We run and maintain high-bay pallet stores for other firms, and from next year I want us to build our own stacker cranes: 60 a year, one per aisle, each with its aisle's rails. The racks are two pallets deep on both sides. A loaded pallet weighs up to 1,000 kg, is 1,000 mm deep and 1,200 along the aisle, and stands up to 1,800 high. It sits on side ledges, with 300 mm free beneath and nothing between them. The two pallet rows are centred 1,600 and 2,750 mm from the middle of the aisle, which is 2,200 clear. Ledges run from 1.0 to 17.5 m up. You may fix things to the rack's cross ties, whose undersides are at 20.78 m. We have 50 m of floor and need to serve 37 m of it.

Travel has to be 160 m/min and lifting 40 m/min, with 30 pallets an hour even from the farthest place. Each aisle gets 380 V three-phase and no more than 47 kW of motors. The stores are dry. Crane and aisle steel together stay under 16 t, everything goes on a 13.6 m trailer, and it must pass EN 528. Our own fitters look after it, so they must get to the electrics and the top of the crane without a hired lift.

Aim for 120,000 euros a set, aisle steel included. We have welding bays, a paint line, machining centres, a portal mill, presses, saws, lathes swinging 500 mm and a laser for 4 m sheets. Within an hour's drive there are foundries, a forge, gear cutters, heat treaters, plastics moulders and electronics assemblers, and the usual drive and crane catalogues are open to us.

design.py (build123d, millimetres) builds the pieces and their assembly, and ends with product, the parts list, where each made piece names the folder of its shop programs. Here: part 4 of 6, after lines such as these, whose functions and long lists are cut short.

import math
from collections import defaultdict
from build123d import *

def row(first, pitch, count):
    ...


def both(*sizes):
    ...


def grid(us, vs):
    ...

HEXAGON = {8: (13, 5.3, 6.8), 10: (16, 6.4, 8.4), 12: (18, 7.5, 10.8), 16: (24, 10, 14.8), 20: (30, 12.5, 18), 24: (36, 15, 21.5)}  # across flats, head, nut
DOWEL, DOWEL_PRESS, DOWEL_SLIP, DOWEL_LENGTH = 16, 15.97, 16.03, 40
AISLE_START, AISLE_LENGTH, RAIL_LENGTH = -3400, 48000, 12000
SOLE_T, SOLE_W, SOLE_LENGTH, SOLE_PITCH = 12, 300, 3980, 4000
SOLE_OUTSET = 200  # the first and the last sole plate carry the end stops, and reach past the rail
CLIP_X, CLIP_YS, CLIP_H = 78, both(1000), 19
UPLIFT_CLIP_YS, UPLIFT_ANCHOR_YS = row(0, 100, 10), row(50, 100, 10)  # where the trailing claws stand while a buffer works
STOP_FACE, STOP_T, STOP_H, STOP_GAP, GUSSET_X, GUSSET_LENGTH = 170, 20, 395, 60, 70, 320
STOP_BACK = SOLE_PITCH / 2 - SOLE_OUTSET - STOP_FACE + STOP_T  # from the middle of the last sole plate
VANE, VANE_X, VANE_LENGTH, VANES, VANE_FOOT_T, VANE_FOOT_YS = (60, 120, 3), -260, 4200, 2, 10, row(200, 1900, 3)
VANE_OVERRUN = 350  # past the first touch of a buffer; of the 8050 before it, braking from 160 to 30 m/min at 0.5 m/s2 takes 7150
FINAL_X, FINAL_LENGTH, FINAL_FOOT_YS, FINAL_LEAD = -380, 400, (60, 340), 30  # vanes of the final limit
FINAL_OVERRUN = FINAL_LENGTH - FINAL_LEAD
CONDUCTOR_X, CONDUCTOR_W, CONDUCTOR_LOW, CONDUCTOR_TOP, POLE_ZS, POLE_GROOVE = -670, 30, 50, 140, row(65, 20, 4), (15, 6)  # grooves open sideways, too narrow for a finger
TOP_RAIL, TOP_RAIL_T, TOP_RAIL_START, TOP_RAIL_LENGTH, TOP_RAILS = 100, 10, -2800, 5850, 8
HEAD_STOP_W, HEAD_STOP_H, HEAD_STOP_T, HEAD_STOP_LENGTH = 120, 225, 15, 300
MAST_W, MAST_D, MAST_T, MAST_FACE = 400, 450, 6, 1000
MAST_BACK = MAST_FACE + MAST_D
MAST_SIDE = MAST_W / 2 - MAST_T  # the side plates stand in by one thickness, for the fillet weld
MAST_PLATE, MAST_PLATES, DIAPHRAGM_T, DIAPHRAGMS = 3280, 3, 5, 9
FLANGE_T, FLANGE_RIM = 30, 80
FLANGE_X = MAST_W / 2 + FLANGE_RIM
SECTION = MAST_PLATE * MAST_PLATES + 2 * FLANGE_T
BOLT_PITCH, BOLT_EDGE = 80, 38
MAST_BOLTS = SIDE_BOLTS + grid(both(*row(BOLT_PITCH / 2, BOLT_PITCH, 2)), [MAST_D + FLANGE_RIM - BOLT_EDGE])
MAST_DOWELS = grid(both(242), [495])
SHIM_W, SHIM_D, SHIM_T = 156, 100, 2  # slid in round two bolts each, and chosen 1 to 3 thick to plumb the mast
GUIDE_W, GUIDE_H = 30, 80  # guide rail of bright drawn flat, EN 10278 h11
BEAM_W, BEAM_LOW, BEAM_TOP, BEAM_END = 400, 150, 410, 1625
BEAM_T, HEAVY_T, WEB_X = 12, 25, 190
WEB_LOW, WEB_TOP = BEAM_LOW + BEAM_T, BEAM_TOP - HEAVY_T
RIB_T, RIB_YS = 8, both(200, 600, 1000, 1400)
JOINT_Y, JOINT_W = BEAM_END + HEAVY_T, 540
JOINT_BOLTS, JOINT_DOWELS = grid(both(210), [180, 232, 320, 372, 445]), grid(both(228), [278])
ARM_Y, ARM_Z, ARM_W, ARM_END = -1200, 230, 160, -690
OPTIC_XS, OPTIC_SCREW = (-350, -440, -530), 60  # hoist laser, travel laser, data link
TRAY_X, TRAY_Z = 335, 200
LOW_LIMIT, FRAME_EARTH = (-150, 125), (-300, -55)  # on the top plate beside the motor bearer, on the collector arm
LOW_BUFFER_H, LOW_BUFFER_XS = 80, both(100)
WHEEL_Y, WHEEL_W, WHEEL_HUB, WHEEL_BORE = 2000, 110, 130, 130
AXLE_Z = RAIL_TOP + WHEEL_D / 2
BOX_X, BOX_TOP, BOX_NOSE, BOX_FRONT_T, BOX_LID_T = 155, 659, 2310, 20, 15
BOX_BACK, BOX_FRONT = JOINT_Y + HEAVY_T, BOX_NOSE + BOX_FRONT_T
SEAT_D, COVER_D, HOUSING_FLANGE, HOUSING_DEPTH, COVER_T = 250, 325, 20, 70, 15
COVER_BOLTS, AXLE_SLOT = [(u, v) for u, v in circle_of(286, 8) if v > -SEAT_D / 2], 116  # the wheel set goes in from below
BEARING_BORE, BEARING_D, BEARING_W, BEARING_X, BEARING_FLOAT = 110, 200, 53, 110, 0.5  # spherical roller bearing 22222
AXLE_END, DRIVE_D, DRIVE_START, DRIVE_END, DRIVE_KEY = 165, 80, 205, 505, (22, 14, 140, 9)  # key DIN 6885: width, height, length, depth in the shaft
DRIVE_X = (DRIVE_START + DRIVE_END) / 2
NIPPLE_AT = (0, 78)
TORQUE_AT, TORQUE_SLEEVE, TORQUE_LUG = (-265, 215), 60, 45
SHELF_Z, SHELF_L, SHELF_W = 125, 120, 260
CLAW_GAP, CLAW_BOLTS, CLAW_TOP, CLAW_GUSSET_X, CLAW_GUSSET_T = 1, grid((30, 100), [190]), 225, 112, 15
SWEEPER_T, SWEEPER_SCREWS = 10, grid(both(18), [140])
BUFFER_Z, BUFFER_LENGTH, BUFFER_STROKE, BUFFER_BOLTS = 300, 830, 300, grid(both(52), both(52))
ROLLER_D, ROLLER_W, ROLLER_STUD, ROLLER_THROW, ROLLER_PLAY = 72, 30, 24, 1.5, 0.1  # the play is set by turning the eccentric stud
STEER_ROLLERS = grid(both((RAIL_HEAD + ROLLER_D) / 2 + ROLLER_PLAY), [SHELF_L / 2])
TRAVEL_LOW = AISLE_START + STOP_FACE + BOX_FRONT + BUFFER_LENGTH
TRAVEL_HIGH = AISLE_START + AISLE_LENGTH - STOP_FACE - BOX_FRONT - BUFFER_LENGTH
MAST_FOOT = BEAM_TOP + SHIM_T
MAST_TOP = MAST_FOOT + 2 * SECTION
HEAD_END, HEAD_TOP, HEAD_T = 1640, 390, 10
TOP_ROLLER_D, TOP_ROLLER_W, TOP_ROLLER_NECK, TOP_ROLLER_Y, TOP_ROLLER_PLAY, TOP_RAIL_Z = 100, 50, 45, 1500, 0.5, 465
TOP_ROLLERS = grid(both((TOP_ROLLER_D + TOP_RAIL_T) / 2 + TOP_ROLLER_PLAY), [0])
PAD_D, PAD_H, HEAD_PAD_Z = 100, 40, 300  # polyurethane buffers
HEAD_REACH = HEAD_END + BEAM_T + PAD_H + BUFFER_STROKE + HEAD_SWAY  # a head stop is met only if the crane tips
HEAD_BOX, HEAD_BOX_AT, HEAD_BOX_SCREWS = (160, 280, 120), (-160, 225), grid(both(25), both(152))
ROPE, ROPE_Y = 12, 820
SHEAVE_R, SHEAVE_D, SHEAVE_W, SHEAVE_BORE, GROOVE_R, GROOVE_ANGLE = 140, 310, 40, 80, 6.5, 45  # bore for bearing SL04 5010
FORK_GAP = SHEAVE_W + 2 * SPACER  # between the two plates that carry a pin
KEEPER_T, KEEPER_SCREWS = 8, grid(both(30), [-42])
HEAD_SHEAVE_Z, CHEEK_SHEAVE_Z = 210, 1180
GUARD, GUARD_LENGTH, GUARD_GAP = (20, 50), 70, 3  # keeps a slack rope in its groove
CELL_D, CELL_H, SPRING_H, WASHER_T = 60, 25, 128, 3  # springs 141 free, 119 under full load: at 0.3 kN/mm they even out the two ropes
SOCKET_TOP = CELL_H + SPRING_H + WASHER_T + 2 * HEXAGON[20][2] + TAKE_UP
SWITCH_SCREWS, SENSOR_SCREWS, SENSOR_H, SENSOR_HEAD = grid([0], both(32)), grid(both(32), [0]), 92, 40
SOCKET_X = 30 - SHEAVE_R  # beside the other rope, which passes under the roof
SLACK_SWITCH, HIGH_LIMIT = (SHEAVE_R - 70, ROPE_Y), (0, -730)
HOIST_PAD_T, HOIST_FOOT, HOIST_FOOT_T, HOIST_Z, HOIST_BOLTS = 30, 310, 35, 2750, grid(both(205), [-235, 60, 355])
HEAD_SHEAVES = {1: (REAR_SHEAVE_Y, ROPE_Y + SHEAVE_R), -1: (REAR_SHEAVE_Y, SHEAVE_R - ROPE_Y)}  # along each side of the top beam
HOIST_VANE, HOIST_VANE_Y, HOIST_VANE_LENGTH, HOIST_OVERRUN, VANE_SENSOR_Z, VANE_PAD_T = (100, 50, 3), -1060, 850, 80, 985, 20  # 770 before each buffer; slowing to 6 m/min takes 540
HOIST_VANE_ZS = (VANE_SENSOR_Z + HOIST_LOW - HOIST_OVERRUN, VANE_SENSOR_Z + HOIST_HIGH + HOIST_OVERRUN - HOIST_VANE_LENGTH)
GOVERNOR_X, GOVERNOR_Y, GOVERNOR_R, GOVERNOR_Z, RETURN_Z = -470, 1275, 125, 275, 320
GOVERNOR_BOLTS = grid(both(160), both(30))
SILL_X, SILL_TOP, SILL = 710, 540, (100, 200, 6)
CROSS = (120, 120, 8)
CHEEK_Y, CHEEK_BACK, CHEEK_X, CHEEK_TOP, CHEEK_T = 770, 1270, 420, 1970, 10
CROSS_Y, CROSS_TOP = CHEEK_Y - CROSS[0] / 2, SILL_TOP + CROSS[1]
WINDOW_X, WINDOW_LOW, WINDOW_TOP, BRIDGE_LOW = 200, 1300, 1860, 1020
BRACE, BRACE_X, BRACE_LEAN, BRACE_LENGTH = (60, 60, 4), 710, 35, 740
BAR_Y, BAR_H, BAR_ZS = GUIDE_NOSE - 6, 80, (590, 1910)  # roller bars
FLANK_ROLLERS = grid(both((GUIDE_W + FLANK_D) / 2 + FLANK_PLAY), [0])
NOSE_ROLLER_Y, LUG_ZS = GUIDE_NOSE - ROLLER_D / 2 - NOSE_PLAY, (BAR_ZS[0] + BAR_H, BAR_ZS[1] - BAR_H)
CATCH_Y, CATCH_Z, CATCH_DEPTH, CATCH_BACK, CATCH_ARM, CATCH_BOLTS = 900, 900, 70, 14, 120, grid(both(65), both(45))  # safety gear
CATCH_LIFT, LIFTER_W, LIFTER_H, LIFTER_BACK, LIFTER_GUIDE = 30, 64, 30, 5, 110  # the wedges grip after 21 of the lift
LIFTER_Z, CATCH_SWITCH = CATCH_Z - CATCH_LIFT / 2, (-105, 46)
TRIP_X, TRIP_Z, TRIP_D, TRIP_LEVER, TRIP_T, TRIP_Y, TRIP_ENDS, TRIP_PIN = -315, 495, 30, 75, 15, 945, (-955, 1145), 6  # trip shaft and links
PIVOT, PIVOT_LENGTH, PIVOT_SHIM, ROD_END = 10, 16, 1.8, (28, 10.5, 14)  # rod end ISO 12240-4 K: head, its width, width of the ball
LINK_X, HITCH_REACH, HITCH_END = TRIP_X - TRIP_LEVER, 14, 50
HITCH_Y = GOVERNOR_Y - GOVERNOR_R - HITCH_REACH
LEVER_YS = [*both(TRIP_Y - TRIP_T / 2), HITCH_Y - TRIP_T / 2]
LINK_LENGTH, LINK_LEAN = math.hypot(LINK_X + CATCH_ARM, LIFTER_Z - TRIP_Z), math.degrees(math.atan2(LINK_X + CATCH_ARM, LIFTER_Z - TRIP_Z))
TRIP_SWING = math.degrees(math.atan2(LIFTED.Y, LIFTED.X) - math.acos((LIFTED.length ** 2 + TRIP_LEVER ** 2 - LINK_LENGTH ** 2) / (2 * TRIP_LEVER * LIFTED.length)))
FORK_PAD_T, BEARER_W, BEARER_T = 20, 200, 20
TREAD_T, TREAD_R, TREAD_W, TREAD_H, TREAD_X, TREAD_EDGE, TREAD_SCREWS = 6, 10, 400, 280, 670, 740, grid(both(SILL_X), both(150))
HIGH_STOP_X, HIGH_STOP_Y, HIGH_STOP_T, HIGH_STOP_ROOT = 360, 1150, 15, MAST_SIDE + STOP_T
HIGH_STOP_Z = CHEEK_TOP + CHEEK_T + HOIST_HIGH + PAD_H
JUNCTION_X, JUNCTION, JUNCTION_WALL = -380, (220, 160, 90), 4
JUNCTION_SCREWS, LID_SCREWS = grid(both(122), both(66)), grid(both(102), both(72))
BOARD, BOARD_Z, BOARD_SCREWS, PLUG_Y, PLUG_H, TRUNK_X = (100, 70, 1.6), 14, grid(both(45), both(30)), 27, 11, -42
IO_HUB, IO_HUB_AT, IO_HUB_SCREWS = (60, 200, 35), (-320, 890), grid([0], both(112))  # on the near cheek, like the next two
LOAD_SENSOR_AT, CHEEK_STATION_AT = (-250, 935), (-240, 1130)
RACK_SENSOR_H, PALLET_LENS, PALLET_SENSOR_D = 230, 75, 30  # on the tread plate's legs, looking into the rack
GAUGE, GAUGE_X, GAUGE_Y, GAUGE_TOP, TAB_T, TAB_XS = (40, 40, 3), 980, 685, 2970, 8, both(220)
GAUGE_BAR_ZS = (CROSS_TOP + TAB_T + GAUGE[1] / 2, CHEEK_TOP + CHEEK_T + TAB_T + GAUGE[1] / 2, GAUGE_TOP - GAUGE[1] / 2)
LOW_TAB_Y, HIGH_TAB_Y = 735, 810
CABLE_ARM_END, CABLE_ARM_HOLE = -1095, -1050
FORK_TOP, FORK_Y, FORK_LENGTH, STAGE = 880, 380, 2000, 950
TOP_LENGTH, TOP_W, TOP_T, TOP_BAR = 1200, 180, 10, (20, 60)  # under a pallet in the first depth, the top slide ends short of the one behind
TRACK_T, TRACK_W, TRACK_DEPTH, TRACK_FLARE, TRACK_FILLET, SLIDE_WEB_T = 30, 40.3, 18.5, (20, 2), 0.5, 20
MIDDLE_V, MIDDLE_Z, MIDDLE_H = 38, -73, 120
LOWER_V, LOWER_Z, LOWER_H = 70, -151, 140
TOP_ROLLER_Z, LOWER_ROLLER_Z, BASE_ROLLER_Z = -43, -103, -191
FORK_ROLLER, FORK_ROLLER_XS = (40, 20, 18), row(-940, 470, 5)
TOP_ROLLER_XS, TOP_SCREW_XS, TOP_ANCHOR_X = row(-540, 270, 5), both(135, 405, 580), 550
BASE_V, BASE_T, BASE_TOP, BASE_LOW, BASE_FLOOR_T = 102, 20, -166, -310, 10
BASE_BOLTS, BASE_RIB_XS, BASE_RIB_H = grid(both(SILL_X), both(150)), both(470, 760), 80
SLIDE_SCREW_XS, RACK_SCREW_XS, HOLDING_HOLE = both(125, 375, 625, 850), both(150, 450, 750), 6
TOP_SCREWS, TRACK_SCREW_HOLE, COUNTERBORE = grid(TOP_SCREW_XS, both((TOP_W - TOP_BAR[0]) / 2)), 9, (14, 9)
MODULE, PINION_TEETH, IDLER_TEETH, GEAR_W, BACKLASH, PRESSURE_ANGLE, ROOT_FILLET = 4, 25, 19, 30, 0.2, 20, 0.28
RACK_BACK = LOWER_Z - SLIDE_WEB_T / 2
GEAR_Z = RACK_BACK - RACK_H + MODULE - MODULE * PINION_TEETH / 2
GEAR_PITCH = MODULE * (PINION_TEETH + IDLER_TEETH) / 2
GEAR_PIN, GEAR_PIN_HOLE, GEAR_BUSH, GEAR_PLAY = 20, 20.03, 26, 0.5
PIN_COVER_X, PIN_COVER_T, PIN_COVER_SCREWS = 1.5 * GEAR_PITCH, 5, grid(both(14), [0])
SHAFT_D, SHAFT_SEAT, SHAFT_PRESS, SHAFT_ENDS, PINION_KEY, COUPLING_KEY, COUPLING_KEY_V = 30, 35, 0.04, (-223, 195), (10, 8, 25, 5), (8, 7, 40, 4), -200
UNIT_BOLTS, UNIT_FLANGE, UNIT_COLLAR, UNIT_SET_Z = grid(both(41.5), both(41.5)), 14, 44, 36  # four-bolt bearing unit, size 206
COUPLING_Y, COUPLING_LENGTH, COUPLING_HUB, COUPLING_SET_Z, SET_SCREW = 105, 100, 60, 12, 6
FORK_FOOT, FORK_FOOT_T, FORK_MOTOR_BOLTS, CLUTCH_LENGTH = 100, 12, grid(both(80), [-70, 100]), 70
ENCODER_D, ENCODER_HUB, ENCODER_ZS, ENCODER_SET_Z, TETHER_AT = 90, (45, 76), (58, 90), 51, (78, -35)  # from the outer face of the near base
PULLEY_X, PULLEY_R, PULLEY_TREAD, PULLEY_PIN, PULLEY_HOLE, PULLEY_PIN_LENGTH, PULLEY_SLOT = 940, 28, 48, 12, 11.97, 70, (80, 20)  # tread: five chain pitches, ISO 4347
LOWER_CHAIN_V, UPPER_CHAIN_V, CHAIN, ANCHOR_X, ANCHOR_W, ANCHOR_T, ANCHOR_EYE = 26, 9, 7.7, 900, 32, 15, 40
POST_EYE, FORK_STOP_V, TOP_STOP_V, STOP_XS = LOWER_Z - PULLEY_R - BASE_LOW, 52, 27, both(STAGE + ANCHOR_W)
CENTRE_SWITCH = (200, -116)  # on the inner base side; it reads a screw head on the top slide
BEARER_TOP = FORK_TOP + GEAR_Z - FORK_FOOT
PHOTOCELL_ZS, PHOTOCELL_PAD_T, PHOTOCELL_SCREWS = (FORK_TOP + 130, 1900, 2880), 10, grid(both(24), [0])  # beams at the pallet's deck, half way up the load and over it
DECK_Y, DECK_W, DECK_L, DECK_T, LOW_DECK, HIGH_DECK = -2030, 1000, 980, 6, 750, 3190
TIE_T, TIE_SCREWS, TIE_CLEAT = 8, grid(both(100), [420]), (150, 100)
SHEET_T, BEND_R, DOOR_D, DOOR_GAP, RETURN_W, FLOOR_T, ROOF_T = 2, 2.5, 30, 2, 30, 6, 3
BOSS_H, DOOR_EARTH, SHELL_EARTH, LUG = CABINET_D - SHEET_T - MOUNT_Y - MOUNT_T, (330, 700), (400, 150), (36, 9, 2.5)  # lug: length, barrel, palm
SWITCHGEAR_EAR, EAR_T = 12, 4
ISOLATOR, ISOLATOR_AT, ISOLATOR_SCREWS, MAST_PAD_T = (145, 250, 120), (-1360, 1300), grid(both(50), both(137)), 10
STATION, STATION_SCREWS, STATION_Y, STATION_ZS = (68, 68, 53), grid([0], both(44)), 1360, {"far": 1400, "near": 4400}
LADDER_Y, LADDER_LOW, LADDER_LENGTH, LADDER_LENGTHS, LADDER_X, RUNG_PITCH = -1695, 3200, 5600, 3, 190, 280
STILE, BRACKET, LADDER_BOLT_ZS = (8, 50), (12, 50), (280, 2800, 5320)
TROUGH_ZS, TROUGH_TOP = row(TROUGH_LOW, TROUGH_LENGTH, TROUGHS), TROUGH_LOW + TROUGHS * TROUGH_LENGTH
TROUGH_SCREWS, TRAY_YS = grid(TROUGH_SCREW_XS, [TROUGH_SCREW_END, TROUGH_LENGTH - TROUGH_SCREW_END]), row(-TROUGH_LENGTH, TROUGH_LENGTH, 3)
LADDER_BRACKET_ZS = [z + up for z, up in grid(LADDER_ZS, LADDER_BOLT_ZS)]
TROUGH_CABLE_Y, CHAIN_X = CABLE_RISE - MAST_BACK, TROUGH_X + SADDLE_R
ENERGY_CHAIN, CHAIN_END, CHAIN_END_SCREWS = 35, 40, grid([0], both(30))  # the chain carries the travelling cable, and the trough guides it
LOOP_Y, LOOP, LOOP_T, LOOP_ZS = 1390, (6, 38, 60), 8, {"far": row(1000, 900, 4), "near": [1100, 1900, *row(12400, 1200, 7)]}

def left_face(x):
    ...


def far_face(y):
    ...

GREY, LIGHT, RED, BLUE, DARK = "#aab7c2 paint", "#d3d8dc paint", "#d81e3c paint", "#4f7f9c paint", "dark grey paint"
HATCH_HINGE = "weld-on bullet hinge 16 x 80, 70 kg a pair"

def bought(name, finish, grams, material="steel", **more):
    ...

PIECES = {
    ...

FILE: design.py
    "Hatch hinge pin half": bought(HATCH_HINGE, RED, 74),
    "Hatch hinge socket half": bought(HATCH_HINGE, RED, 45),
    "Hatch hinge ring": bought(HATCH_HINGE, "brass", 2, material="brass"),
    "Bolt M10x25": {"bought": "ISO4017 M10x25"},
    "Bolt M12x25": {"bought": "ISO4017 M12x25"},
    "Bolt M12x30": {"bought": "ISO4017 M12x30"},
    "Bolt M12x40": {"bought": "ISO4017 M12x40"},
    "Bolt M12x90": {"bought": "ISO4017 M12x90"},
    "Bolt M16x55": {"bought": "ISO4017 M16x55"},
    "Bolt M20x50": {"bought": "ISO4017 M20x50"},
    "Bolt M20x80": {"bought": "ISO4017 M20x80"},
    "Bolt M24x60": {"bought": "ISO4017 M24x60"},
    "Bolt M24x130": {"bought": "ISO4017 M24x130"},
    "Screw M3x8": {"bought": "ISO4762 M3x8"},
    "Screw M5x12": {"bought": "ISO4762 M5x12"},
    "Screw M6x12": {"bought": "ISO4762 M6x12"},
    "Screw M8x12": {"bought": "ISO4762 M8x12"},
    "Screw M8x16": {"bought": "ISO4762 M8x16"},
    "Screw M8x25": {"bought": "ISO4762 M8x25"},
    "Screw M8x35": {"bought": "ISO4762 M8x35"},
    "Screw M10x25": {"bought": "ISO4762 M10x25"},
    "Screw M10x30": {"bought": "ISO4762 M10x30"},
    "Button screw M5x10": {"bought": "ISO7380 M5x10"},
    "Countersunk screw M8x25": {"bought": "ISO10642 M8x25"},
    "Set screw M6x6": {"bought": "ISO4026 M6x6"},
    "Clinch nut M5": {"bought": "CLINCH M5"},
    "Clinch nut M6": {"bought": "CLINCH M6"},
    "Nut M8": {"bought": "ISO4032 M8"},
    "Lock nut M8": {"bought": "ISO7040 M8"},
    "Nut M20": {"bought": "ISO4032 M20"},
    "Nut M24x1.5": {"bought": "ISO4032 M24x1.5"},
    "Washer M20": {"bought": "ISO7089 M20"},
    "Spring pin 6x50": bought("slotted spring pin ISO 8752 6 x 50, heavy duty", "blackened steel", 7),
    "Dowel 16x40": {"bought": "ISO2338 16x40"},
}

# ---------------------------------------------------------------- where each copy goes, in the order of assembly
UP, DOWN, RIGHT, LEFT, FAR, NEAR = (0, 0, 1), (0, 0, -1), (1, 0, 0), (-1, 0, 0), (0, 1, 0), (0, -1, 0)
ENDS = {"far": Rot(0, 0, 0), "near": Rot(0, 0, 180)}
OVER = Rot(180, 0, 0)
places, bodies, joins, seams, shapes = defaultdict(list), defaultdict(list), [], [], {}
joints, couples, loops = [], [], []


def at_x(x, y=0, z=0):
    """A piece's x and y lie along Y and Z; it rises toward +X."""
    return Pos(x, y, z) * Plane.YZ.location


def at_y(y, x=0, z=0):
    """A piece's x and y lie along X and Z; it rises toward -Y."""
    return Pos(x, y, z) * Plane.XZ.location


def on(face, spots, lift=0):
    return [face * Pos(u, v, lift) for u, v in spots]


def twice(*spots):
    return [turn * spot for turn in ENDS.values() for spot in spots]


def point(frame, *xyz):
    return [round(v, 3) for v in (frame * Pos(*xyz)).position]


def heading(frame, way):
    return tuple(round(v, 6) for v in (frame * Pos(*way)).position - frame.position)


def join(kind, firsts, seconds):
    joins.extend([a, b, kind] for a, b in zip(firsts, seconds * len(firsts) if len(seconds) == 1 else seconds))

class Stage:
    """A sub-assembly with a frame of its own, and the steps that build it."""

    def __init__(self, name, body, frame=Location()):
        self.name, self.body, self.frame, self.steps, self.copies = name, body, frame, [], []

    def copy(self, piece, spot, body=None):
        places[piece].append(self.frame * spot)
        name = f"{piece}-{len(places[piece])}"
        bodies[body or self.body].append(name)
        self.copies.append(name)
        return name

    def move(self, way, spot=Location(), travel=150):
        """way: the side that it comes from, a list of moves from its place outward, or None for along its own axis."""
        if isinstance(way, list):
            return {"path": [heading(self.frame, leg) for leg in way]}
        return {"from": heading(self.frame, way) if way else heading(self.frame * spot, UP), "travel": travel}

    def fit(self, piece, spots, way=None, body=None, weld=()):
        """weld: the kinds of piece, already there, that each copy is MAG welded to where it meets them."""
        names = []
        for spot in spots if isinstance(spots, list) else [spots]:
            mates = [c for c in self.copies if c.rpartition("-")[0] in weld]
            names.append(self.copy(piece, spot, body))
            self.steps.append({"put": names[-1:], **self.move(way, spot)})
            seams.extend((names[-1], mate) for mate in mates)
        return names

    def screw(self, piece, spots, body=None, way=None):
        """Parallel fasteners, put in together along their axes."""
        names = [self.copy(piece, spot, body) for spot in spots]
        self.steps.append({"put": names, **self.move(way, spots[0])})
        return names

    def unit(self, way, *parts):
        """The (piece, spot, body) parts of one bought unit."""
        names = [self.copy(*part) for part in parts]
        self.steps.append({"put": names, **self.move(way, parts[0][1])})
        return names

    def take(self, other, way, travel=600):
        self.steps += [{"group": other.name, "steps": other.steps}, {"put": ["@" + other.name], **self.move(way, travel=travel)}]
        self.copies += other.copies


def hinge(name, carrier, frame, **words):
    joints.append({"name": name, "type": "hinge", "on": carrier, "moves": name, "at": point(frame, 0, 0, 0), "axis": heading(frame, UP), **words})


def slide(name, carrier, moves, axis, low, high, at=(0, 0, FORK_TOP)):
    joints.append({"name": name, "type": "slide", "on": carrier, "moves": moves, "at": at, "axis": axis, "range": [low, high]})


def lay_aisle(site):
    bays = row(AISLE_START + SOLE_PITCH / 2, SOLE_PITCH, AISLE_LENGTH // SOLE_PITCH)
    soles = [bays[0] - SOLE_OUTSET, *bays[1:-1], bays[-1] + SOLE_OUTSET]
    site.fit("Sole plate", [Pos(0, y, 0) * ENDS["near" if y < AISLE_START + AISLE_LENGTH / 2 else "far"] for y in soles])
    site.fit("Floor rail", [at_y(y, 0, SOLE_T) for y in row(AISLE_START + RAIL_LENGTH, RAIL_LENGTH, AISLE_LENGTH // RAIL_LENGTH)], UP, weld=["Floor rail"])
    join("weld", ["Floor rail-2"], ["Sole plate-6"])  # the rail's fixed point; it slides in its clips as it warms
    uplift = grid([soles[1]], [-dy for dy in UPLIFT_CLIP_YS]) + grid([soles[-2]], UPLIFT_CLIP_YS)
    clips = [Pos(0, y + dy, SOLE_T) * spot for y, dy in grid(soles, CLIP_YS) + uplift for spot in twice(Pos(CLIP_X, 0, 0))]
    site.screw("Rail clip", clips)
    site.screw("Bolt M12x30", [clip * Pos(0, 0, CLIP_H) for clip in clips])
    for turn in ENDS.values():
        stop = Pos(0, AISLE_START + AISLE_LENGTH / 2, SOLE_T + HEAVY_T) * turn * Pos(0, (AISLE_LENGTH - SOLE_PITCH) / 2 + SOLE_OUTSET + STOP_BACK, 0)
        site.fit("End stop foot", [stop * Pos(0, 0, -HEAVY_T), stop * Rot(0, 180, 0)], UP, weld=["Sole plate"])
        site.fit("End stop plate", stop * at_y(0), UP, weld=["End stop foot"])
        site.fit("End stop gusset", [stop * at_x(x) for x in (GUSSET_X, -GUSSET_X - STOP_T)], UP, weld=["End stop foot", "End stop plate"])
    site.fit("Conductor rail", [at_y(y + SOLE_PITCH / 2, CONDUCTOR_X) for y in bays], UP)
    site.fit("Aisle reflector", Pos(sum(OPTIC_XS[1:]) / 2, AISLE_START + 100, 0))


def limit_vanes(site):
    """Over the long vanes the safety controller holds the crane to its braking ramp; over a short one it stops it."""
    for end, limit, way in (("near", TRAVEL_LOW, -1), ("far", TRAVEL_HIGH, 1)):
        runs = [("Final vane", FINAL_X, FINAL_OVERRUN, FINAL_LENGTH, FINAL_FOOT_YS),
                *[("Limit vane", VANE_X, tip, VANE_LENGTH, VANE_FOOT_YS) for tip in row(VANE_OVERRUN, -VANE_LENGTH, VANES)]]
        for k, (piece, x, tip, length, feet) in enumerate(runs, 1):
            vane = Stage(f"{end} vane {k}", "aisle", Pos(x, ARM_Y + limit + way * (tip - length), 0) * ENDS[end])
            vane.fit("Vane foot", [Pos(0, y, 0) for y in feet])
            vane.fit(piece, at_y(length, 0, VANE_FOOT_T + VANE[1] / 2), UP, weld=["Vane foot"])
            site.take(vane, UP)


def top_rail(site):
    level = MAST_TOP + TOP_RAIL_Z
    site.fit("Top rail", [Pos(-TOP_RAIL_T / 2, y, level + TOP_RAIL) * Rot(-90, 0, 0) for y in row(TOP_RAIL_START, TOP_RAIL_LENGTH, TOP_RAILS)], UP, "aisle", ["Top rail"])
    for turn, limit in zip(ENDS.values(), (TRAVEL_HIGH, TRAVEL_LOW)):
        stop = Pos(0, limit, level) * turn * Pos(0, HEAD_REACH + HEAD_STOP_T, 0)
        site.fit("Head stop web", stop * at_x(-TOP_RAIL_T / 2), DOWN, "aisle", ["Top rail"])
        site.fit("Head stop plate", stop * at_y(0), DOWN, "aisle", ["Head stop web"])


def bottom_beam():
    beam = Stage("bottom beam", "crane")
    beam.fit("Beam bottom plate", Pos(0, 0, BEAM_LOW))
    beam.fit("Beam rib", [at_y(y + RIB_T / 2) for y in RIB_YS], UP, weld=["Beam bottom plate"])
    beam.fit("Beam web", [at_x(WEB_X - BEAM_T), at_x(-WEB_X)], UP, weld=["Beam bottom plate", "Beam rib"])
    top = beam.fit("Beam top plate", Pos(0, 0, WEB_TOP), weld=["Beam web"])
    plates = beam.fit("Beam end plate", twice(at_y(JOINT_Y)), UP, weld=["Beam bottom plate", "Beam web", "Beam top plate"])
    arm = Pos(0, ARM_Y, ARM_Z)
    beam.fit("Collector arm", arm, LEFT, weld=["Beam web"])
    beam.fit("Tray arm", [Pos(0, y, TRAY_Z - BRACKET[0]) for y in TRAY_YS], RIGHT, weld=["Beam web"])
    for (end, turn), plate in zip(ENDS.items(), plates):
        face = turn * far_face(JOINT_Y).location
        join("press", beam.screw("Dowel 16x40", on(face, JOINT_DOWELS, -DOWEL_LENGTH / 2)), [plate])
        beam.take(wheel_box(end), heading(turn, FAR))
        beam.screw("Bolt M20x50", on(face, JOINT_BOLTS, HEAVY_T))
        join("press", beam.screw("Dowel 16x40", on(turn * Pos(0, MAST_FACE, BEAM_TOP), MAST_DOWELS, -DOWEL_LENGTH / 2)), top)
    axle = at_x(0, WHEEL_Y, AXLE_Z)
    beam.fit("Axle key", axle * Pos(0, 0, DRIVE_X), FAR, "far wheel")
    beam.unit(RIGHT, ("Travel gear motor", Pos(DRIVE_X, WHEEL_Y, AXLE_Z)), ("Travel output shaft", axle * Pos(0, 0, DRIVE_X), "far wheel"))
    beam.fit("End washer", axle * Pos(0, 0, DRIVE_END), body="far wheel")
    beam.fit("Bolt M20x80", axle * Pos(0, 0, DRIVE_END + BEAM_T), body="far wheel")
    beam.fit("Torque sleeve", axle * Pos(*TORQUE_AT, BOX_X), UP)
    beam.fit("Bolt M24x130", axle * Pos(*TORQUE_AT, BOX_X + TORQUE_SLEEVE + TORQUE_LUG))
    beam.screw("Hoist buffer", on(Pos(0, 0, BEAM_TOP), grid(LOW_BUFFER_XS, both(CROSS_Y))))
    sensor(beam, Pos(*LOW_LIMIT, BEAM_TOP))
    for x in (VANE_X, FINAL_X):
        sensor(beam, arm * Pos(x, 0, 0) * OVER)
    earth_lug(beam, arm * Pos(*FRAME_EARTH, BEAM_T))
    troughs(beam, [at_y(y, TRAY_X, TRAY_Z) for y in TRAY_YS[1:]])
    for piece, x in zip(("Hoist laser", "Travel laser", "Data link"), OPTIC_XS):
        beam.fit(piece, arm * Pos(x, 0, BEAM_T))
    beam.screw("Screw M5x12", on(arm, grid(OPTIC_XS, both(OPTIC_SCREW)), BEAM_T + EAR_T))
    governor_pulley(beam, "Overspeed governor", GOVERNOR_Z)
    return beam


def troughs(stage, spots):
    for spot in spots:
        stage.fit("Cable trough", spot, RIGHT)
        stage.screw("Screw M6x12", on(spot * far_face(SHEET_T).location, TROUGH_SCREWS))


def sensor(stage, spot, piece="Limit sensor", screws=SENSOR_SCREWS):
    stage.fit(piece, spot)
    stage.screw("Screw M5x12", on(spot, screws, EAR_T))


def earth_lug(stage, spot, way=None):
    stage.fit("Earth lug", spot, way)
    stage.screw("Screw M8x12", [spot * Pos(0, 0, LUG[2])], way=way)


def governor_pulley(stage, piece, z):
    spot = left_face(-WEB_X).location * Pos(-GOVERNOR_Y, z)
    stage.fit(piece, spot)
    stage.screw("Bolt M10x25", on(spot, GOVERNOR_BOLTS, 15))


def track_rollers(stage, spots, nut_way=None, piece="Track roller"):
    stage.screw(piece, spots)
    stage.screw("Nut M24x1.5", [spot * Pos(0, 0, -HEAVY_T) * OVER for spot in spots], way=nut_way)


def set_screw(stage, hub, z, body="fork shaft"):
    stage.screw("Set screw M6x6", on(hub * left_face(-SHAFT_D / 2 - SET_SCREW).location, [(0, z)]), body)


def wheel_box(end):
    box, wheel = Stage(f"{end} wheel box", "crane", ENDS[end]), f"{end} wheel"
    box.fit("Wheel box back", at_y(BOX_BACK))
    box.fit("Wheel box side", [at_x(x, WHEEL_Y, AXLE_Z) for x in (BOX_X - HEAVY_T, -BOX_X)], FAR, weld=["Wheel box back"])
    box.fit("Wheel box front", at_y(BOX_FRONT), FAR, weld=["Wheel box side"])
    box.fit("Wheel box lid", Pos(0, 0, BOX_TOP), weld=["Wheel box side"])
    shelf = Pos(0, BOX_FRONT, SHELF_Z)
    box.fit("Roller shelf", shelf, FAR, weld=["Wheel box front"])
    box.fit("Claw gusset", [at_x(x, BOX_FRONT) for x in (CLAW_GUSSET_X, -CLAW_GUSSET_X - CLAW_GUSSET_T)], FAR, weld=["Wheel box front", "Roller shelf"])
    box.fit("Claw plate", at_y(BOX_FRONT + SHELF_L + HEAVY_T), FAR, weld=["Roller shelf", "Claw gusset"])
    centre = at_x(0, WHEEL_Y, AXLE_Z)
    wheel_set = Stage(f"{wheel} set", wheel, box.frame * centre)
    tread = wheel_set.fit("Wheel", Pos())
    axle = wheel_set.fit("Drive axle" if end == "far" else "Idler axle", Pos())
    join("press", axle, tread)  # shrunk on at 160 degrees, not pressed cold
    box.take(wheel_set, DOWN)
    for side, turn in ENDS.items():
        face, driven = Pos(0, WHEEL_Y, AXLE_Z) * turn * at_x(BOX_X), end == side == "far"
        cartridge = Stage(f"{end} wheel housing {len(places['Bearing housing']) + 1}", "crane", box.frame * face)
        housing = cartridge.fit("Bearing housing", Pos())
        join("press", cartridge.fit("Inner shaft seal", Pos(0, 0, 3 - HOUSING_DEPTH), DOWN), housing)
        box.take(cartridge, heading(face, UP))
        seat = face * Pos(0, 0, BEARING_X - BOX_X)
        join("press", box.unit(None, ("Wheel bearing outer ring", seat), ("Wheel bearing inner ring", seat, wheel))[1:], axle)
        cover = box.fit("Open bearing cover" if driven else "Closed bearing cover", face * Pos(0, 0, HOUSING_FLANGE))
        if driven:
            join("press", box.fit("Outer shaft seal", face * Pos(0, 0, HOUSING_FLANGE + COVER_T - 1.5) * OVER, RIGHT), cover)
        box.screw("Bolt M16x55", on(face, COVER_BOLTS, HOUSING_FLANGE + COVER_T))
        box.screw("Grease nipple", on(face, [NIPPLE_AT], HOUSING_FLANGE + COVER_T))
    track_rollers(box, [spot * OVER for spot in on(shelf, STEER_ROLLERS)])
    nose = far_face(BOX_FRONT).location * Pos(0, BUFFER_Z)
    box.fit("Hydraulic buffer", nose)
    box.screw("Bolt M12x30", on(nose, BUFFER_BOLTS, 15))
    hinge(wheel, "crane", box.frame * centre)
    # The crane's weight presses the wheel on each of the four rails in turn; the couple names the first
    couples.append({"follows": wheel, "drive": "travel", "between": [tread[0], "Floor rail-1"], "friction": True})
    return box


def rail_claws(site):
    for face in twice(far_face(BOX_FRONT + SHELF_L + HEAVY_T).location):
        for claw in (face, face * Pos(0, 0, HEAVY_T) * Rot(0, 180, 0)):
            site.fit("Rail claw", claw, [heading(claw, (65, 0, 0)), (0, 0, 1800)])
        site.screw("Bolt M20x50", on(face, [(side * x, z) for side in (1, -1) for x, z in CLAW_BOLTS], HEAVY_T))
        site.fit("Rail sweeper", face)
        site.screw("Screw M8x25", on(face, SWEEPER_SCREWS, SWEEPER_T))


def isolator_seat():
    return left_face(-MAST_SIDE).location * Pos(-ISOLATOR_AT[0], ISOLATOR_AT[1])


def station_seat(end):
    return ENDS[end] * left_face(-MAST_SIDE).location * Pos(-STATION_Y, STATION_ZS[end])


def mast_section(end, level):
    low = MAST_FOOT + level * SECTION
    mast = Stage(f"{end} mast section {level + 1}", "crane", ENDS[end] * Pos(0, MAST_FACE, low))
    courses, skin = row(FLANGE_T, MAST_PLATE, MAST_PLATES), ["Mast face plate", "Mast side plate", "Mast back plate"]
    step = MAST_PLATE * MAST_PLATES / DIAPHRAGMS
    mast.fit("Mast face plate", [at_y(MAST_T, 0, z) for z in courses], FAR, weld=skin)
    mast.fit("Mast diaphragm", [Pos(0, 0, z) for z in row(FLANGE_T + step / 2, step, DIAPHRAGMS)], FAR, weld=skin)
    for x, way in ((MAST_SIDE - MAST_T, RIGHT), (-MAST_SIDE, LEFT)):
        mast.fit("Mast side plate", [at_x(x, 0, z) for z in courses], way, weld=skin + ["Mast diaphragm"])
    mast.fit("Mast back plate", [at_y(MAST_D, 0, z) for z in courses], FAR, weld=skin)
    mast.fit("Foot flange", Pos(), DOWN, weld=skin)
    head = mast.fit("Head flange", Pos(0, 0, SECTION - FLANGE_T), weld=skin)
    mast.fit("Mast guide rail", [Pos(0, -GUIDE_H / 2, z) for z in (0, SECTION / 2)], NEAR, weld=["Mast face plate", "Mast guide rail", "Foot flange", "Head flange"])
    crane = mast.frame.inverse()
    if level:
        stop = Pos(0, HIGH_STOP_Y - MAST_FACE, HIGH_STOP_Z - low)
        mast.fit("High stop backing", at_x(MAST_SIDE, 0, HIGH_STOP_Z - low), weld=["Mast side plate"])
        mast.fit("High stop bracket", stop, RIGHT, weld=["High stop backing"])
        mast.fit("High stop gusset", stop * at_y(RIB_T / 2, 0, HIGH_STOP_T), RIGHT, weld=["High stop backing", "High stop bracket"])
    elif end == "far":
        mast.fit("Hoist pad", crane * at_y(MAST_BACK + HOIST_PAD_T, 0, HOIST_Z), FAR, weld=["Mast back plate"])
    else:
        mast.fit("Deck tie", crane * Pos(0, DECK_Y, HIGH_DECK), FAR, weld=["Mast back plate"])
        mast.fit("Tie cleat", crane * at_y(-MAST_BACK, 0, HIGH_DECK + TIE_T + TIE_CLEAT[1] / 2), FAR, weld=["Mast back plate", "Deck tie"])
        mast.fit("Isolator pad", crane * isolator_seat(), weld=["Mast side plate"])
    if not level:
        mast.fit("Station pad", crane * station_seat(end), weld=["Mast side plate"])
    side = 1 if end == "far" else -1
    eyes = [crane * Pos(MAST_SIDE, side * LOOP_Y, z) for z in LOOP_ZS[end] if low < z < low + SECTION]
    mast.fit("Cable loop", eyes, (side, 0, 0), weld=["Mast side plate"])
    mast.fit("Loop grommet", eyes)
    if end == "near":
        mast.fit("Hoist vane", crane * Pos(-MAST_SIDE - HOIST_VANE[0] / 2, HOIST_VANE_Y, HOIST_VANE_ZS[level]), RIGHT, weld=["Mast side plate"])
        mast.fit("Ladder bracket", [crane * at_x(x, 0, z) for x, z in grid([LADDER_X - BRACKET[0], -LADDER_X], LADDER_BRACKET_ZS) if low < z < low + SECTION], FAR, weld=["Mast back plate"])
        mast.fit("Trough bracket", [crane * at_y(-MAST_BACK, 0, z) for z in [*TROUGH_ZS, TROUGH_TOP] if low < z < low + SECTION], FAR, weld=["Mast back plate"])
    join("press", mast.screw("Dowel 16x40", on(Pos(0, 0, SECTION), MAST_DOWELS, -DOWEL_LENGTH / 2)), head)
    return mast


def raise_masts(site, level):
    for end in ENDS:
        mast = mast_section(end, level)
        if not level:
            edges = [Pos(side * FLANGE_X, y) * Rot(0, 0, -90 * side) for side, y in grid((1, -1), row(BOLT_PITCH, 2 * BOLT_PITCH, 3))]
            edges += [Pos(x, MAST_D + FLANGE_RIM) for x in both(BOLT_PITCH)]
            site.screw("Mast shim", [mast.frame * Pos(0, 0, -SHIM_T) * edge for edge in edges])
        site.take(mast, UP)
        for side in (1, -1):
            bolts = on(mast.frame, [(x, y) for x, y in MAST_BOLTS if side * x > 0], FLANGE_T)
            site.screw("Bolt M24x60", bolts, way=[(0, 0, 100), heading(mast.frame, (side * 900, 0, 0))])


def rope_guard(stage, sheave, angle, plate):
    stage.fit("Rope guard", sheave * Rot(0, 0, angle) * Pos((SHEAVE_D + GUARD[0]) / 2 + GUARD_GAP, 0, FORK_GAP / 2) * OVER, UP, weld=[plate])


def sheave_set(stage, name, spot, way):
    """A sheave between two plates; its pin and keeper come from +z of the spot."""
    wheel = Stage(name, name, stage.frame * spot)
    sheave = wheel.fit("Sheave", Pos())
    rings = wheel.unit(UP, ("Sheave bearing outer ring", Pos()), ("Sheave bearing inner ring", Pos(), stage.body))
    stage.take(wheel, way)
    stage.fit("Sheave spacer", [spot * turn * Pos(0, 0, SHEAVE_W / 2) for turn in (Pos(), OVER)], way)
    stage.fit("Sheave pin", spot)
    join("press", rings[:1], sheave)
    face = spot * Pos(0, 0, FORK_GAP / 2 + HEAD_T)
    stage.fit("Keeper plate", face, [heading(spot, (0, -10, 0)), heading(spot, (0, 0, 150))])
    stage.screw("Screw M8x16", on(face, KEEPER_SCREWS, KEEPER_T))
    hinge(name, stage.body, wheel.frame)


def top_beam():
    head, webs = Stage("top beam", "crane", Pos(0, 0, MAST_TOP)), ["Top beam right web", "Top beam left web"]
    roof = HEAD_TOP + HEAD_T
    head.fit("Top beam floor", Pos(0, 0, FLANGE_T - HEAD_T))
    head.fit("Foot flange", twice(Pos(0, MAST_FACE, 0)), weld=["Top beam floor"])
    for side, ys in HEAD_SHEAVES.items():
        x = side * (SHEAVE_R - FORK_GAP / 2 - HEAD_T / 2) - HEAD_T / 2
        head.fit("Sheave bearer", [at_x(x, y) for y in ys], UP, weld=["Top beam floor", "Foot flange"])
    for web, x in zip(webs, (WEB_X - HEAD_T, -WEB_X)):
        head.fit(web, at_x(x), UP, weld=["Top beam floor", "Foot flange"])
    for web, turn, (side, ys) in zip(webs, ENDS.values(), HEAD_SHEAVES.items()):
        for y, angle in zip(ys, (90 - 90 * side, 90 + 90 * side)):
            rope_guard(head, Pos(side * SHEAVE_R, y, HEAD_SHEAVE_Z) * turn * at_x(0), angle, web)
    head.fit("Top beam roof", Pos(0, 0, HEAD_TOP), weld=webs + ["Sheave bearer"])
    head.fit("Top beam end", twice(at_y(-HEAD_END)), weld=webs + ["Top beam roof"])
    pads = twice(Pos(0, TOP_ROLLER_Y, roof))
    head.fit("Top roller pad", pads, weld=["Top beam roof"])
    for (end, turn), (side, ys) in zip(ENDS.items(), HEAD_SHEAVES.items()):
        for name, y in zip(("lead", "drop"), ys):
            sheave_set(head, f"{end} {name} sheave", Pos(side * SHEAVE_R, y, HEAD_SHEAVE_Z) * turn * at_x(0), UP)
        anchor, out = turn * Pos(SOCKET_X, ROPE_Y, FLANGE_T), heading(turn, (-300, 0, 0))
        for piece, z, lift in (("Load cell", 0, 150), ("Disc spring stack", CELL_H, 115), ("Washer M20", CELL_H + SPRING_H, 30)):
            head.fit(piece, anchor * Pos(0, 0, z), [(0, 0, lift), out])
        rod = Stage(f"{end} rope socket", "crane", head.frame * anchor)
        rod.fit("Rope socket", Pos())
        rod.fit("Nut M20", Pos(0, 0, -HEAD_T) * OVER, [(0, 0, 400)])  # run up under the empty carriage's weight, it keeps the springs seated if the rope slackens
        head.take(rod, DOWN)
        for z in row(CELL_H + SPRING_H + WASHER_T, HEXAGON[20][2], 2):
            head.fit("Nut M20", anchor * Pos(0, 0, z), [(0, 0, SOCKET_TOP + 5 - z), out])
        sensor(head, turn * Pos(*SLACK_SWITCH, FLANGE_T - HEAD_T) * Rot(0, 180, 0), "Slack rope switch", SWITCH_SCREWS)
    head.screw("Top guide roller", [spot for pad in pads for spot in on(pad, TOP_ROLLERS, HEAVY_T)])
    head.fit("Buffer pad", twice(at_y(-HEAD_END - BEAM_T, 0, HEAD_PAD_Z)))
    box = at_y(-HEAD_END - BEAM_T, *HEAD_BOX_AT)
    head.unit(None, ("Head junction box", box), ("Head terminals", box))
    head.screw("Screw M5x12", on(box, HEAD_BOX_SCREWS, EAR_T))
    sensor(head, Pos(*HIGH_LIMIT, FLANGE_T - HEAD_T) * OVER)
    return head


def vane_sensor_seat():
    return at_x(MAST_T - CHEEK_X, HOIST_VANE_Y, VANE_SENSOR_Z) * Rot(0, 0, 90)


def cheek(end):
    frame = Stage(f"{end} cheek", "carriage", ENDS[end])
    frame.fit("Cheek front", at_y(CHEEK_Y + CHEEK_T))
    rope_guard(frame, at_y(ROPE_Y, 0, CHEEK_SHEAVE_Z), -90, "Cheek front")
    frame.fit("Roller lug", [at_x(ROLLER_W / 2, 0, z) for z in LUG_ZS], FAR, weld=["Cheek front"])
    frame.fit("Cheek web", [at_x(WINDOW_X), at_x(-WINDOW_X - CHEEK_T)], FAR, weld=["Cheek front"])
    frame.fit("Cheek floor", Pos(0, 0, BAR_ZS[0] - BAR_H / 2 - CHEEK_T), FAR, weld=["Cheek front", "Cheek web"])
    frame.fit("Sheave bridge", at_y(ROPE_Y + FORK_GAP / 2 + CHEEK_T), FAR, weld=["Cheek web"])
    frame.fit("Roller bar", [at_y(BAR_Y, 0, z) for z in BAR_ZS], FAR, weld=["Cheek web", "Roller lug", "Cheek floor"])
    frame.fit("Safety gear bar", at_y(CATCH_Y, 0, CATCH_Z), FAR, weld=["Cheek web"])
    frame.fit("Cheek side", [at_x(CHEEK_X - MAST_T), at_x(-CHEEK_X)], FAR, weld=["Cheek front"])
    if end == "near":
        frame.fit("Sensor pad", frame.frame.inverse() * vane_sensor_seat(), weld=["Cheek side"])
    frame.fit("Cheek rib", at_y(HIGH_STOP_Y + RIB_T / 2), FAR, weld=["Cheek side"])
    frame.fit("Cheek cap", Pos(0, 0, CHEEK_TOP), weld=["Cheek front", "Cheek side", "Cheek web", "Cheek rib"])
    return frame


def trip_shaft(car):
    """All levers point one way: when the governor holds its rope and the carriage sinks, they rise and the links lift the wedges."""
    body, centre = "trip shaft", Pos(TRIP_X, 0, TRIP_Z)
    faces = [centre * face * Rot(0, 0, 90) for face in twice(far_face(CHEEK_Y + CHEEK_T).location)]
    for face in faces:
        car.unit(None, ("Bearing unit housing", face), ("Bearing unit inner ring", face, body))
        car.screw("Screw M10x25", on(face, UNIT_BOLTS, UNIT_FLANGE))
    shaft = car.fit("Trip shaft", centre * far_face(0).location, [(0, 2200, 0)], body)
    for face in faces:
        set_screw(car, face, UNIT_SET_Z, body)
    for piece, y in zip(("Trip lever", "Trip lever", "Governor lever"), LEVER_YS):
        lever = car.fit(piece, centre * at_y(y + TRIP_T / 2), FAR if y > 0 else NEAR, body)
        pin = car.fit("Spring pin 6x50", centre * Pos(0, y, 0), DOWN, body)
        join("press", 2 * pin, lever + shaft)
    car.fit("Rope hitch", Pos(GOVERNOR_X, 0, TRIP_Z) * far_face(HITCH_Y).location, body=body)
    hinge(body, "carriage", centre * far_face(CHEEK_Y + CHEEK_T + UNIT_FLANGE).location, range=[0, TRIP_SWING], holds_by="load")


def safety_gear(car, end, side):
    """The link is set so that both gears grip together."""
    turn, wedges, rod = ENDS[end], f"{end} wedges", f"{end} trip link"
    catch = turn * far_face(CATCH_Y).location * Pos(0, CATCH_Z)
    car.unit(None, ("Safety gear", catch), ("Wedge lifter", catch * Pos(0, LIFTER_Z - CATCH_Z), wedges))
    car.screw("Bolt M12x40", [spot * OVER for spot in on(catch, CATCH_BOLTS, -HEAVY_T)], way=[heading(turn, (0, -400, 0)), (0, 0, 1400)])
    link = turn * far_face(TRIP_Y).location * Pos(-side * LINK_X, TRIP_Z) * Rot(0, 0, -side * LINK_LEAN)
    pivots, past_rib = on(link, grid([0], [0, LINK_LENGTH])), [heading(turn, (0, 60, 0)), (0, 0, 160), (170, 0, 0), heading(turn, (0, 600, 0))]
    for pivot, body in zip(pivots, ("trip shaft", wedges)):
        car.fit("Pivot shim", pivot, past_rib, body)
    car.fit("Trip link", link * Pos(0, 0, PIVOT_SHIM + 0.1), past_rib, rod)
    for pivot, body in zip(pivots, ("trip shaft", wedges)):
        car.fit("Shoulder screw", pivot, past_rib, body)
    hinge(rod, "trip shaft", pivots[0] * Pos(0, 0, PIVOT_LENGTH / 2))
    slide(wedges, "carriage", wedges, UP, 0, CATCH_LIFT, point(catch, 0, 0, CATCH_BACK))
    loops.append({"between": [rod, wedges], "at": point(pivots[1], 0, 0, PIVOT_LENGTH / 2), "axis": heading(link, UP)})


def carriage():
    car = Stage("carriage", "carriage")
    car.fit("Motor bearer", Pos(0, 0, BEARER_TOP - BEARER_T))
    car.fit("Carriage sill", twice(at_y(0, SILL_X, SILL_TOP - SILL[1] / 2)), UP, weld=["Motor bearer"])
    car.fit("Fork pad", on(Pos(0, 0, SILL_TOP), grid(both(SILL_X), both(FORK_Y))), weld=["Carriage sill"])
    car.fit("Carriage cross tube", twice(at_x(0, CROSS_Y, CROSS_TOP - CROSS[1] / 2)), UP, weld=["Carriage sill"])
    for k, (end, turn) in enumerate(ENDS.items(), 1):
        car.take(cheek(end), heading(turn, FAR))
        seams.append((f"Cheek front-{k}", f"Carriage cross tube-{k}"))
        feet = [turn * Pos(0, CHEEK_Y - BRACE[1] / 2, CROSS_TOP) * foot for foot in twice(Pos(BRACE_X, 0, 0) * Rot(0, -BRACE_LEAN, 0))]
        car.fit("Carriage brace", feet, UP, weld=["Carriage cross tube", "Cheek front"])
    trip_shaft(car)
    for (end, turn), side in zip(ENDS.items(), (1, -1)):
        sheave_set(car, f"{end} carriage sheave", turn * at_y(ROPE_Y, 0, CHEEK_SHEAVE_Z), [(0, 0, 350), heading(turn, (0, -300, 0)), (0, 0, 800)])
        bar, out = turn * far_face(BAR_Y).location, heading(turn, (0, 600, 0))
        for (z, inward), (u, _) in grid(zip(BAR_ZS, (130, -130)), FLANK_ROLLERS):
            track_rollers(car, [bar * Pos(u, z)], [heading(bar, (0, 0, -40)), heading(bar, (1.5 * u, 0, 0)), (0, 0, inward), out], "Flank roller")
        track_rollers(car, on(turn * left_face(ROLLER_W / 2).location, grid([-NOSE_ROLLER_Y], LUG_ZS)), [heading(turn, (80, 0, 0)), out])
        safety_gear(car, end, side)
    sensor(car, vane_sensor_seat() * Pos(0, 0, VANE_PAD_T))
    mirror_spot = Pos(OPTIC_XS[0], ARM_Y, CHEEK_TOP) * OVER
    car.fit("Carriage reflector", mirror_spot)
    car.screw("Screw M5x12", [mirror_spot * Pos(0, 0, EAR_T)])
    fork_drive(car)
    car.take(junction_box(), UP)
    car.screw("Screw M6x12", on(Pos(JUNCTION_X, 0, BEARER_TOP), JUNCTION_SCREWS, EAR_T))
    car.take(tread_plate(), UP)
    car.screw("Screw M6x12", on(Pos(0, 0, SILL_TOP), TREAD_SCREWS, TREAD_T))
    car.take(gauge_frame(), UP)
    for turn in ENDS.values():
        car.screw("Screw M8x16", on(turn, grid(TAB_XS, [LOW_TAB_Y]), CROSS_TOP + TAB_T), way=[(0, 0, 350), heading(turn, (0, -400, 0)), (1500, 0, 0)])
        car.screw("Screw M8x16", on(turn, grid(TAB_XS, [HIGH_TAB_Y]), CHEEK_TOP + CHEEK_T + TAB_T))
    for piece, spot, screws in (("Sensor hub", IO_HUB_AT, IO_HUB_SCREWS), ("Pallet sensor", LOAD_SENSOR_AT, PHOTOCELL_SCREWS), ("Stop station", CHEEK_STATION_AT, STATION_SCREWS)):
        sensor(car, far_face(-CHEEK_Y).location * Pos(-spot[0], spot[1]), piece, screws)
    return car


def tread_plate():
    """Its two sensors tell whether a pallet stands in the first or the second depth."""
    tread = Stage("tread plate", "carriage", Pos(0, 0, SILL_TOP))
    sheet = tread.fit("Tread plate", at_y(0), UP)
    for leg in twice(at_x(TREAD_X + TREAD_T, 0, RACK_SENSOR_H)):
        join("press", tread.screw("Clinch nut M5", [spot * OVER for spot in on(leg, PHOTOCELL_SCREWS, -TREAD_T)]), sheet)
        sensor(tread, leg, "Pallet sensor", PHOTOCELL_SCREWS)
    return tread


def gauge_frame():
    gauge = Stage("gauge frame", "carriage")
    high = GAUGE_BAR_ZS[-1]
    gauge.fit("Gauge post", on(Pos(0, 0, CROSS_TOP + TAB_T), grid(both(GAUGE_X), both(GAUGE_Y))))
    gauge.fit("Gauge bar", twice(*[at_x(0, GAUGE_Y, z) for z in GAUGE_BAR_ZS]), UP, weld=["Gauge post"])
    gauge.fit("Gauge tie", twice(at_y(0, GAUGE_X, high)), UP, weld=["Gauge post"])
    gauge.fit("Gauge low tab", twice(*[Pos(x, 0, CROSS_TOP) for x in TAB_XS]), DOWN, weld=["Gauge bar"])
    for turn in ENDS.values():
        gauge.fit("Gauge high tab", [turn * Pos(x, 0, CHEEK_TOP + CHEEK_T) for x in TAB_XS], heading(turn, FAR), weld=["Gauge bar"])
    gauge.fit("Cable arm", Pos(CHAIN_X, 0, high - BEAM_T / 2), NEAR, weld=["Gauge bar"])
    pads = twice(*[Pos(side * (GAUGE_X - GAUGE[0] / 2), GAUGE_Y, z) * Rot(0, -90 * side, 0) for side, z in grid((1, -1), PHOTOCELL_ZS)])
    for pad in pads:
        gauge.fit("Photocell pad", pad, heading(pad, FAR), weld=["Gauge post"])
    for cell in [pad * Pos(0, 0, PHOTOCELL_PAD_T) for pad in pads]:
        gauge.fit("Photocell", cell, heading(cell, FAR))
        gauge.screw("Screw M5x12", on(cell, PHOTOCELL_SCREWS, EAR_T), way=[heading(cell, (0, 0, 150)), heading(cell, (0, 600, 0))])
    gauge.fit("Cable grip", Pos(CHAIN_X, CABLE_ARM_HOLE, high + BEAM_T / 2))
    sensor(gauge, Pos(CHAIN_X, CABLE_ARM_HOLE, high - BEAM_T / 2) * OVER, "Chain end bracket", CHAIN_END_SCREWS)
    return gauge


def junction_box():
    box = Stage("junction box", "carriage", Pos(JUNCTION_X, 0, BEARER_TOP))
    box.unit(UP, ("Junction box", Pos()), ("Junction terminals", Pos()))
    box.fit("Distribution board", Pos(0, 0, BOARD_Z))
    box.screw("Screw M3x8", on(Pos(0, 0, BOARD_Z), BOARD_SCREWS, BOARD[2]))
    box.fit("Junction box lid", Pos(0, 0, JUNCTION[2]))
    box.screw("Screw M5x12", on(Pos(0, 0, JUNCTION[2]), LID_SCREWS, EAR_T))
    return box

def gear_at(x, z=GEAR_Z):
    """A gear's axis along +Y, with its first tooth and its key upward."""
    return Plane((x, 0, z), x_dir=UP, z_dir=FAR).location


def fork_drive(car):
    level = FORK_TOP + GEAR_Z
    motor, axis = Stage("fork drive", "carriage"), gear_at(0, level)
    motor.unit(UP, ("Fork gear motor", at_x(0, 0, level)), ("Fork output shaft", axis, "fork shaft"))
    for hub in twice(axis * Pos(0, 0, COUPLING_Y)):
        motor.fit("Shaft coupling", hub, body="fork shaft")
        set_screw(motor, hub, COUPLING_SET_Z)
    car.take(motor, UP)
    car.screw("Screw M10x30", [Pos(x, y, BEARER_TOP + FORK_FOOT_T) for y, x in FORK_MOTOR_BOLTS])
    hinge("fork shaft", "carriage", axis)
    # Three pinions push each of the two racks; the couple names one pair
    couples.append({"follows": "fork shaft", "drive": "fork", "ratio": math.degrees(2 / (MODULE * PINION_TEETH)), "between": ["Drive pinion-1", "Rack-1"]})
    for end, turn in ENDS.items():
        arm = fork_arm(end)
        car.take(arm, [heading(turn, (0, 55, 0)), (0, 0, 1600)])
        car.screw("Bolt M12x25", on(arm.frame, BASE_BOLTS, BASE_LOW))


def fork_arm(end):
    arm = Stage(f"{end} fork arm", "carriage", ENDS[end] * Pos(0, FORK_Y, FORK_TOP))
    arm.fit("Fork base floor", Pos(0, 0, BASE_LOW - BASE_FLOOR_T))
    posts = twice(at_y(LOWER_CHAIN_V + ANCHOR_T / 2, -ANCHOR_X, BASE_LOW)) + [at_y(FORK_STOP_V + ANCHOR_T / 2, x, BASE_LOW) for x in STOP_XS]
    arm.fit("Fork post", posts, UP, weld=["Fork base floor"])
    arm.fit("Fork base rib", [at_x(x - BASE_FLOOR_T / 2, 0, BASE_LOW) for x in BASE_RIB_XS], UP, weld=["Fork base floor"])
    arm.fit("Fork base side", twice(at_y(-BASE_V)), UP, weld=["Fork base floor", "Fork base rib"])
    for face in twice(at_y(BASE_V)):
        arm.screw("Fork roller", on(face, grid(FORK_ROLLER_XS, [BASE_ROLLER_Z])))
    chain_bolts(arm, posts[:2], POST_EYE)
    gear_row(arm, end)

    web = slide_core(arm, "lower slide", "Lower slide web", LOWER_Z, LOWER_V, LOWER_CHAIN_V,
                     twice(at_y(UPPER_CHAIN_V + ANCHOR_T / 2, -ANCHOR_X, RACK_BACK + SLIDE_WEB_T)), [hanging(0, FORK_STOP_V, RACK_BACK)])
    web.fit("Rack", at_y(0, 0, RACK_BACK), DOWN)
    web.screw("Screw M8x35", on(Pos(0, 0, RACK_BACK), grid(RACK_SCREW_XS, [0]), SLIDE_WEB_T))
    arm.take(web, UP)
    roller_bars(arm, "lower slide", "Lower track bar", at_y(-LOWER_V, 0, LOWER_Z), grid(FORK_ROLLER_XS, [LOWER_ROLLER_Z]))
    track_screws(arm, "lower slide", LOWER_V, LOWER_Z)

    arm.fit("Middle track bar", twice(at_y(-MIDDLE_V, 0, MIDDLE_Z)), RIGHT, "middle slide")
    arm.take(slide_core(arm, "middle slide", "Middle slide web", MIDDLE_Z, MIDDLE_V, UPPER_CHAIN_V,
                        twice(hanging(-ANCHOR_X, LOWER_CHAIN_V, MIDDLE_Z - SLIDE_WEB_T / 2)), [at_y(TOP_STOP_V + ANCHOR_T / 2, x, MIDDLE_Z + SLIDE_WEB_T / 2) for x in STOP_XS]), UP)
    track_screws(arm, "middle slide", MIDDLE_V, MIDDLE_Z)

    roller_bars(arm, "top slide", "Top slide bar", at_y(-LOWER_V), grid(TOP_ROLLER_XS, [TOP_ROLLER_Z]))
    plate = Stage(f"{end} top plate", "top slide", arm.frame)
    plate.fit("Top slide plate", Pos(0, 0, -TOP_T))
    anchors = twice(hanging(-TOP_ANCHOR_X, UPPER_CHAIN_V, -TOP_T))
    plate.fit("Chain anchor", [*anchors, hanging(0, TOP_STOP_V, -TOP_T)], DOWN, weld=["Top slide plate"])
    chain_bolts(plate, anchors)
    arm.take(plate, UP)
    arm.screw("Countersunk screw M8x25", on(Pos(), TOP_SCREWS), "top slide")
    arm.screw("Screw M10x25", [at_y(-TOP_W / 2, CENTRE_SWITCH[0], TOP_ROLLER_Z)], "top slide")
    sensor(arm, Pos(*CENTRE_SWITCH, BASE_TOP), "Centre switch")
    return arm


def hanging(x, v, z):
    return at_y(v + ANCHOR_T / 2, x, z) * Rot(0, 0, 180)


def chain_bolts(stage, anchors, eye=ANCHOR_EYE):
    """Two nuts on each bolt tension the chain and centre the slide that it pulls."""
    for anchor in anchors:
        x, y, z = point(anchor, 0, eye, ANCHOR_T / 2)
        bolt, clear = Pos(x, y, z) * Rot(0, -math.copysign(90, x), 0), heading(anchor, (0, 200, 0))
        stage.fit("Nut M8", bolt * Pos(0, 0, ANCHOR_W / 2), [clear])
        stage.fit("Chain bolt", bolt, [heading(bolt, (0, 0, 80)), clear])
        stage.fit("Nut M8", bolt * OVER * Pos(0, 0, ANCHOR_W / 2))


def gear_row(arm, end):
    """The keyed pinion in the middle drives an outer pinion on each side through an idler; all three push the rack."""
    pinion = arm.fit("Drive pinion", gear_at(0), UP, "fork shaft")
    spindle = Stage(f"{end} pinion shaft", "fork shaft", arm.frame)
    shaft = spindle.fit("Pinion shaft", gear_at(0))
    spindle.fit("Pinion key", gear_at(0), UP)
    arm.take(spindle, NEAR)
    join("press", shaft, pinion)
    for face in twice(at_y(-BASE_V - BASE_T, 0, GEAR_Z)):
        collar = face * Rot(0, 0, -90)
        arm.unit(None, ("Bearing unit housing", face), ("Bearing unit inner ring", collar, "fork shaft"))
        arm.screw("Screw M10x30", on(face, UNIT_BOLTS, UNIT_FLANGE))
        set_screw(arm, collar, UNIT_SET_Z)
    arm.fit("Coupling key", gear_at(0) * Pos(0, 0, COUPLING_KEY_V), UP, "fork shaft")
    if end == "near":
        face = ENDS["near"] * at_y(-BASE_V - BASE_T, 0, GEAR_Z)
        hub = face * Rot(0, 0, -90)
        arm.unit(None, ("Fork encoder", face), ("Fork encoder hub", hub, "fork shaft"))
        arm.screw("Screw M6x12", on(face, [TETHER_AT], EAR_T))
        set_screw(arm, hub, ENCODER_SET_Z)
    sense = 1 if end == "far" else -1
    for side, hand in ((sense, "right"), (-sense, "left")):
        driver, mate, ratio = "fork shaft", pinion, -sense * PINION_TEETH / IDLER_TEETH
        for piece, spot in (("Idler gear", gear_at(side * GEAR_PITCH) * Rot(0, 0, 90 + 90 / IDLER_TEETH)), ("Outer pinion", gear_at(2 * side * GEAR_PITCH))):
            name = f"{end} {hand} {piece.lower()}"
            wheel = Stage(name, name, arm.frame * spot)
            gear = wheel.fit(piece, Pos())
            join("press", wheel.fit("Gear bush", Pos()), gear)
            arm.take(wheel, [(0, -35, 0), (0, 0, 250)])
            arm.fit("Gear spacer", [spot * turn * Pos(0, 0, GEAR_W / 2 + GEAR_PLAY / 2) for turn in (Pos(), OVER)], UP)
            arm.fit("Gear pin", spot)
            hinge(name, "carriage", wheel.frame)
            couples.append({"follows": name, "drive": driver, "ratio": ratio, "between": gear + mate})
            driver, mate, ratio = name, gear, -IDLER_TEETH / PINION_TEETH
    for cover in twice(*on(at_y(-BASE_V - BASE_T), grid(both(PIN_COVER_X), [GEAR_Z]))):
        arm.fit("Gear pin cover", cover)
        arm.screw("Screw M6x12", on(cover, PIN_COVER_SCREWS, PIN_COVER_T))


def slide_core(arm, body, piece, level, half_width, chain_v, anchors, stops):
    """A slide's web with its chain anchors, its end stops and its two pulleys."""
    core = Stage(f"{arm.name} {body} web", body, arm.frame)
    web = core.fit(piece, Pos(0, 0, level - SLIDE_WEB_T / 2))
    for lug in anchors + stops:
        core.fit("Chain anchor", lug, heading(lug, FAR), weld=[piece])
    pulleys = core.fit("Chain pulley", twice(at_y(chain_v, PULLEY_X, level)), UP)
    pins = core.fit("Pulley pin", twice(at_y(PULLEY_PIN_LENGTH + 1 - half_width, -PULLEY_X, level))[::-1])
    join("press", pins, web)
    join("press", pins, pulleys)  # only the inner ring is tight; the pulley turns on it
    chain_bolts(core, anchors)
    return core


def roller_bars(arm, body, piece, spot, rollers):
    for side, turn in ENDS.items():
        bar = Stage(f"{arm.name} {body} {side} bar", body, arm.frame * turn)
        bar.fit(piece, spot)
        bar.screw("Fork roller", on(far_face(-LOWER_V).location, rollers))
        arm.take(bar, RIGHT)


def track_screws(arm, body, half_width, level):
    for face in twice(at_y(-half_width, 0, level)):
        arm.screw("Screw M8x35", on(face, grid(SLIDE_SCREW_XS, [0]), TRACK_T - COUNTERBORE[1]), body)
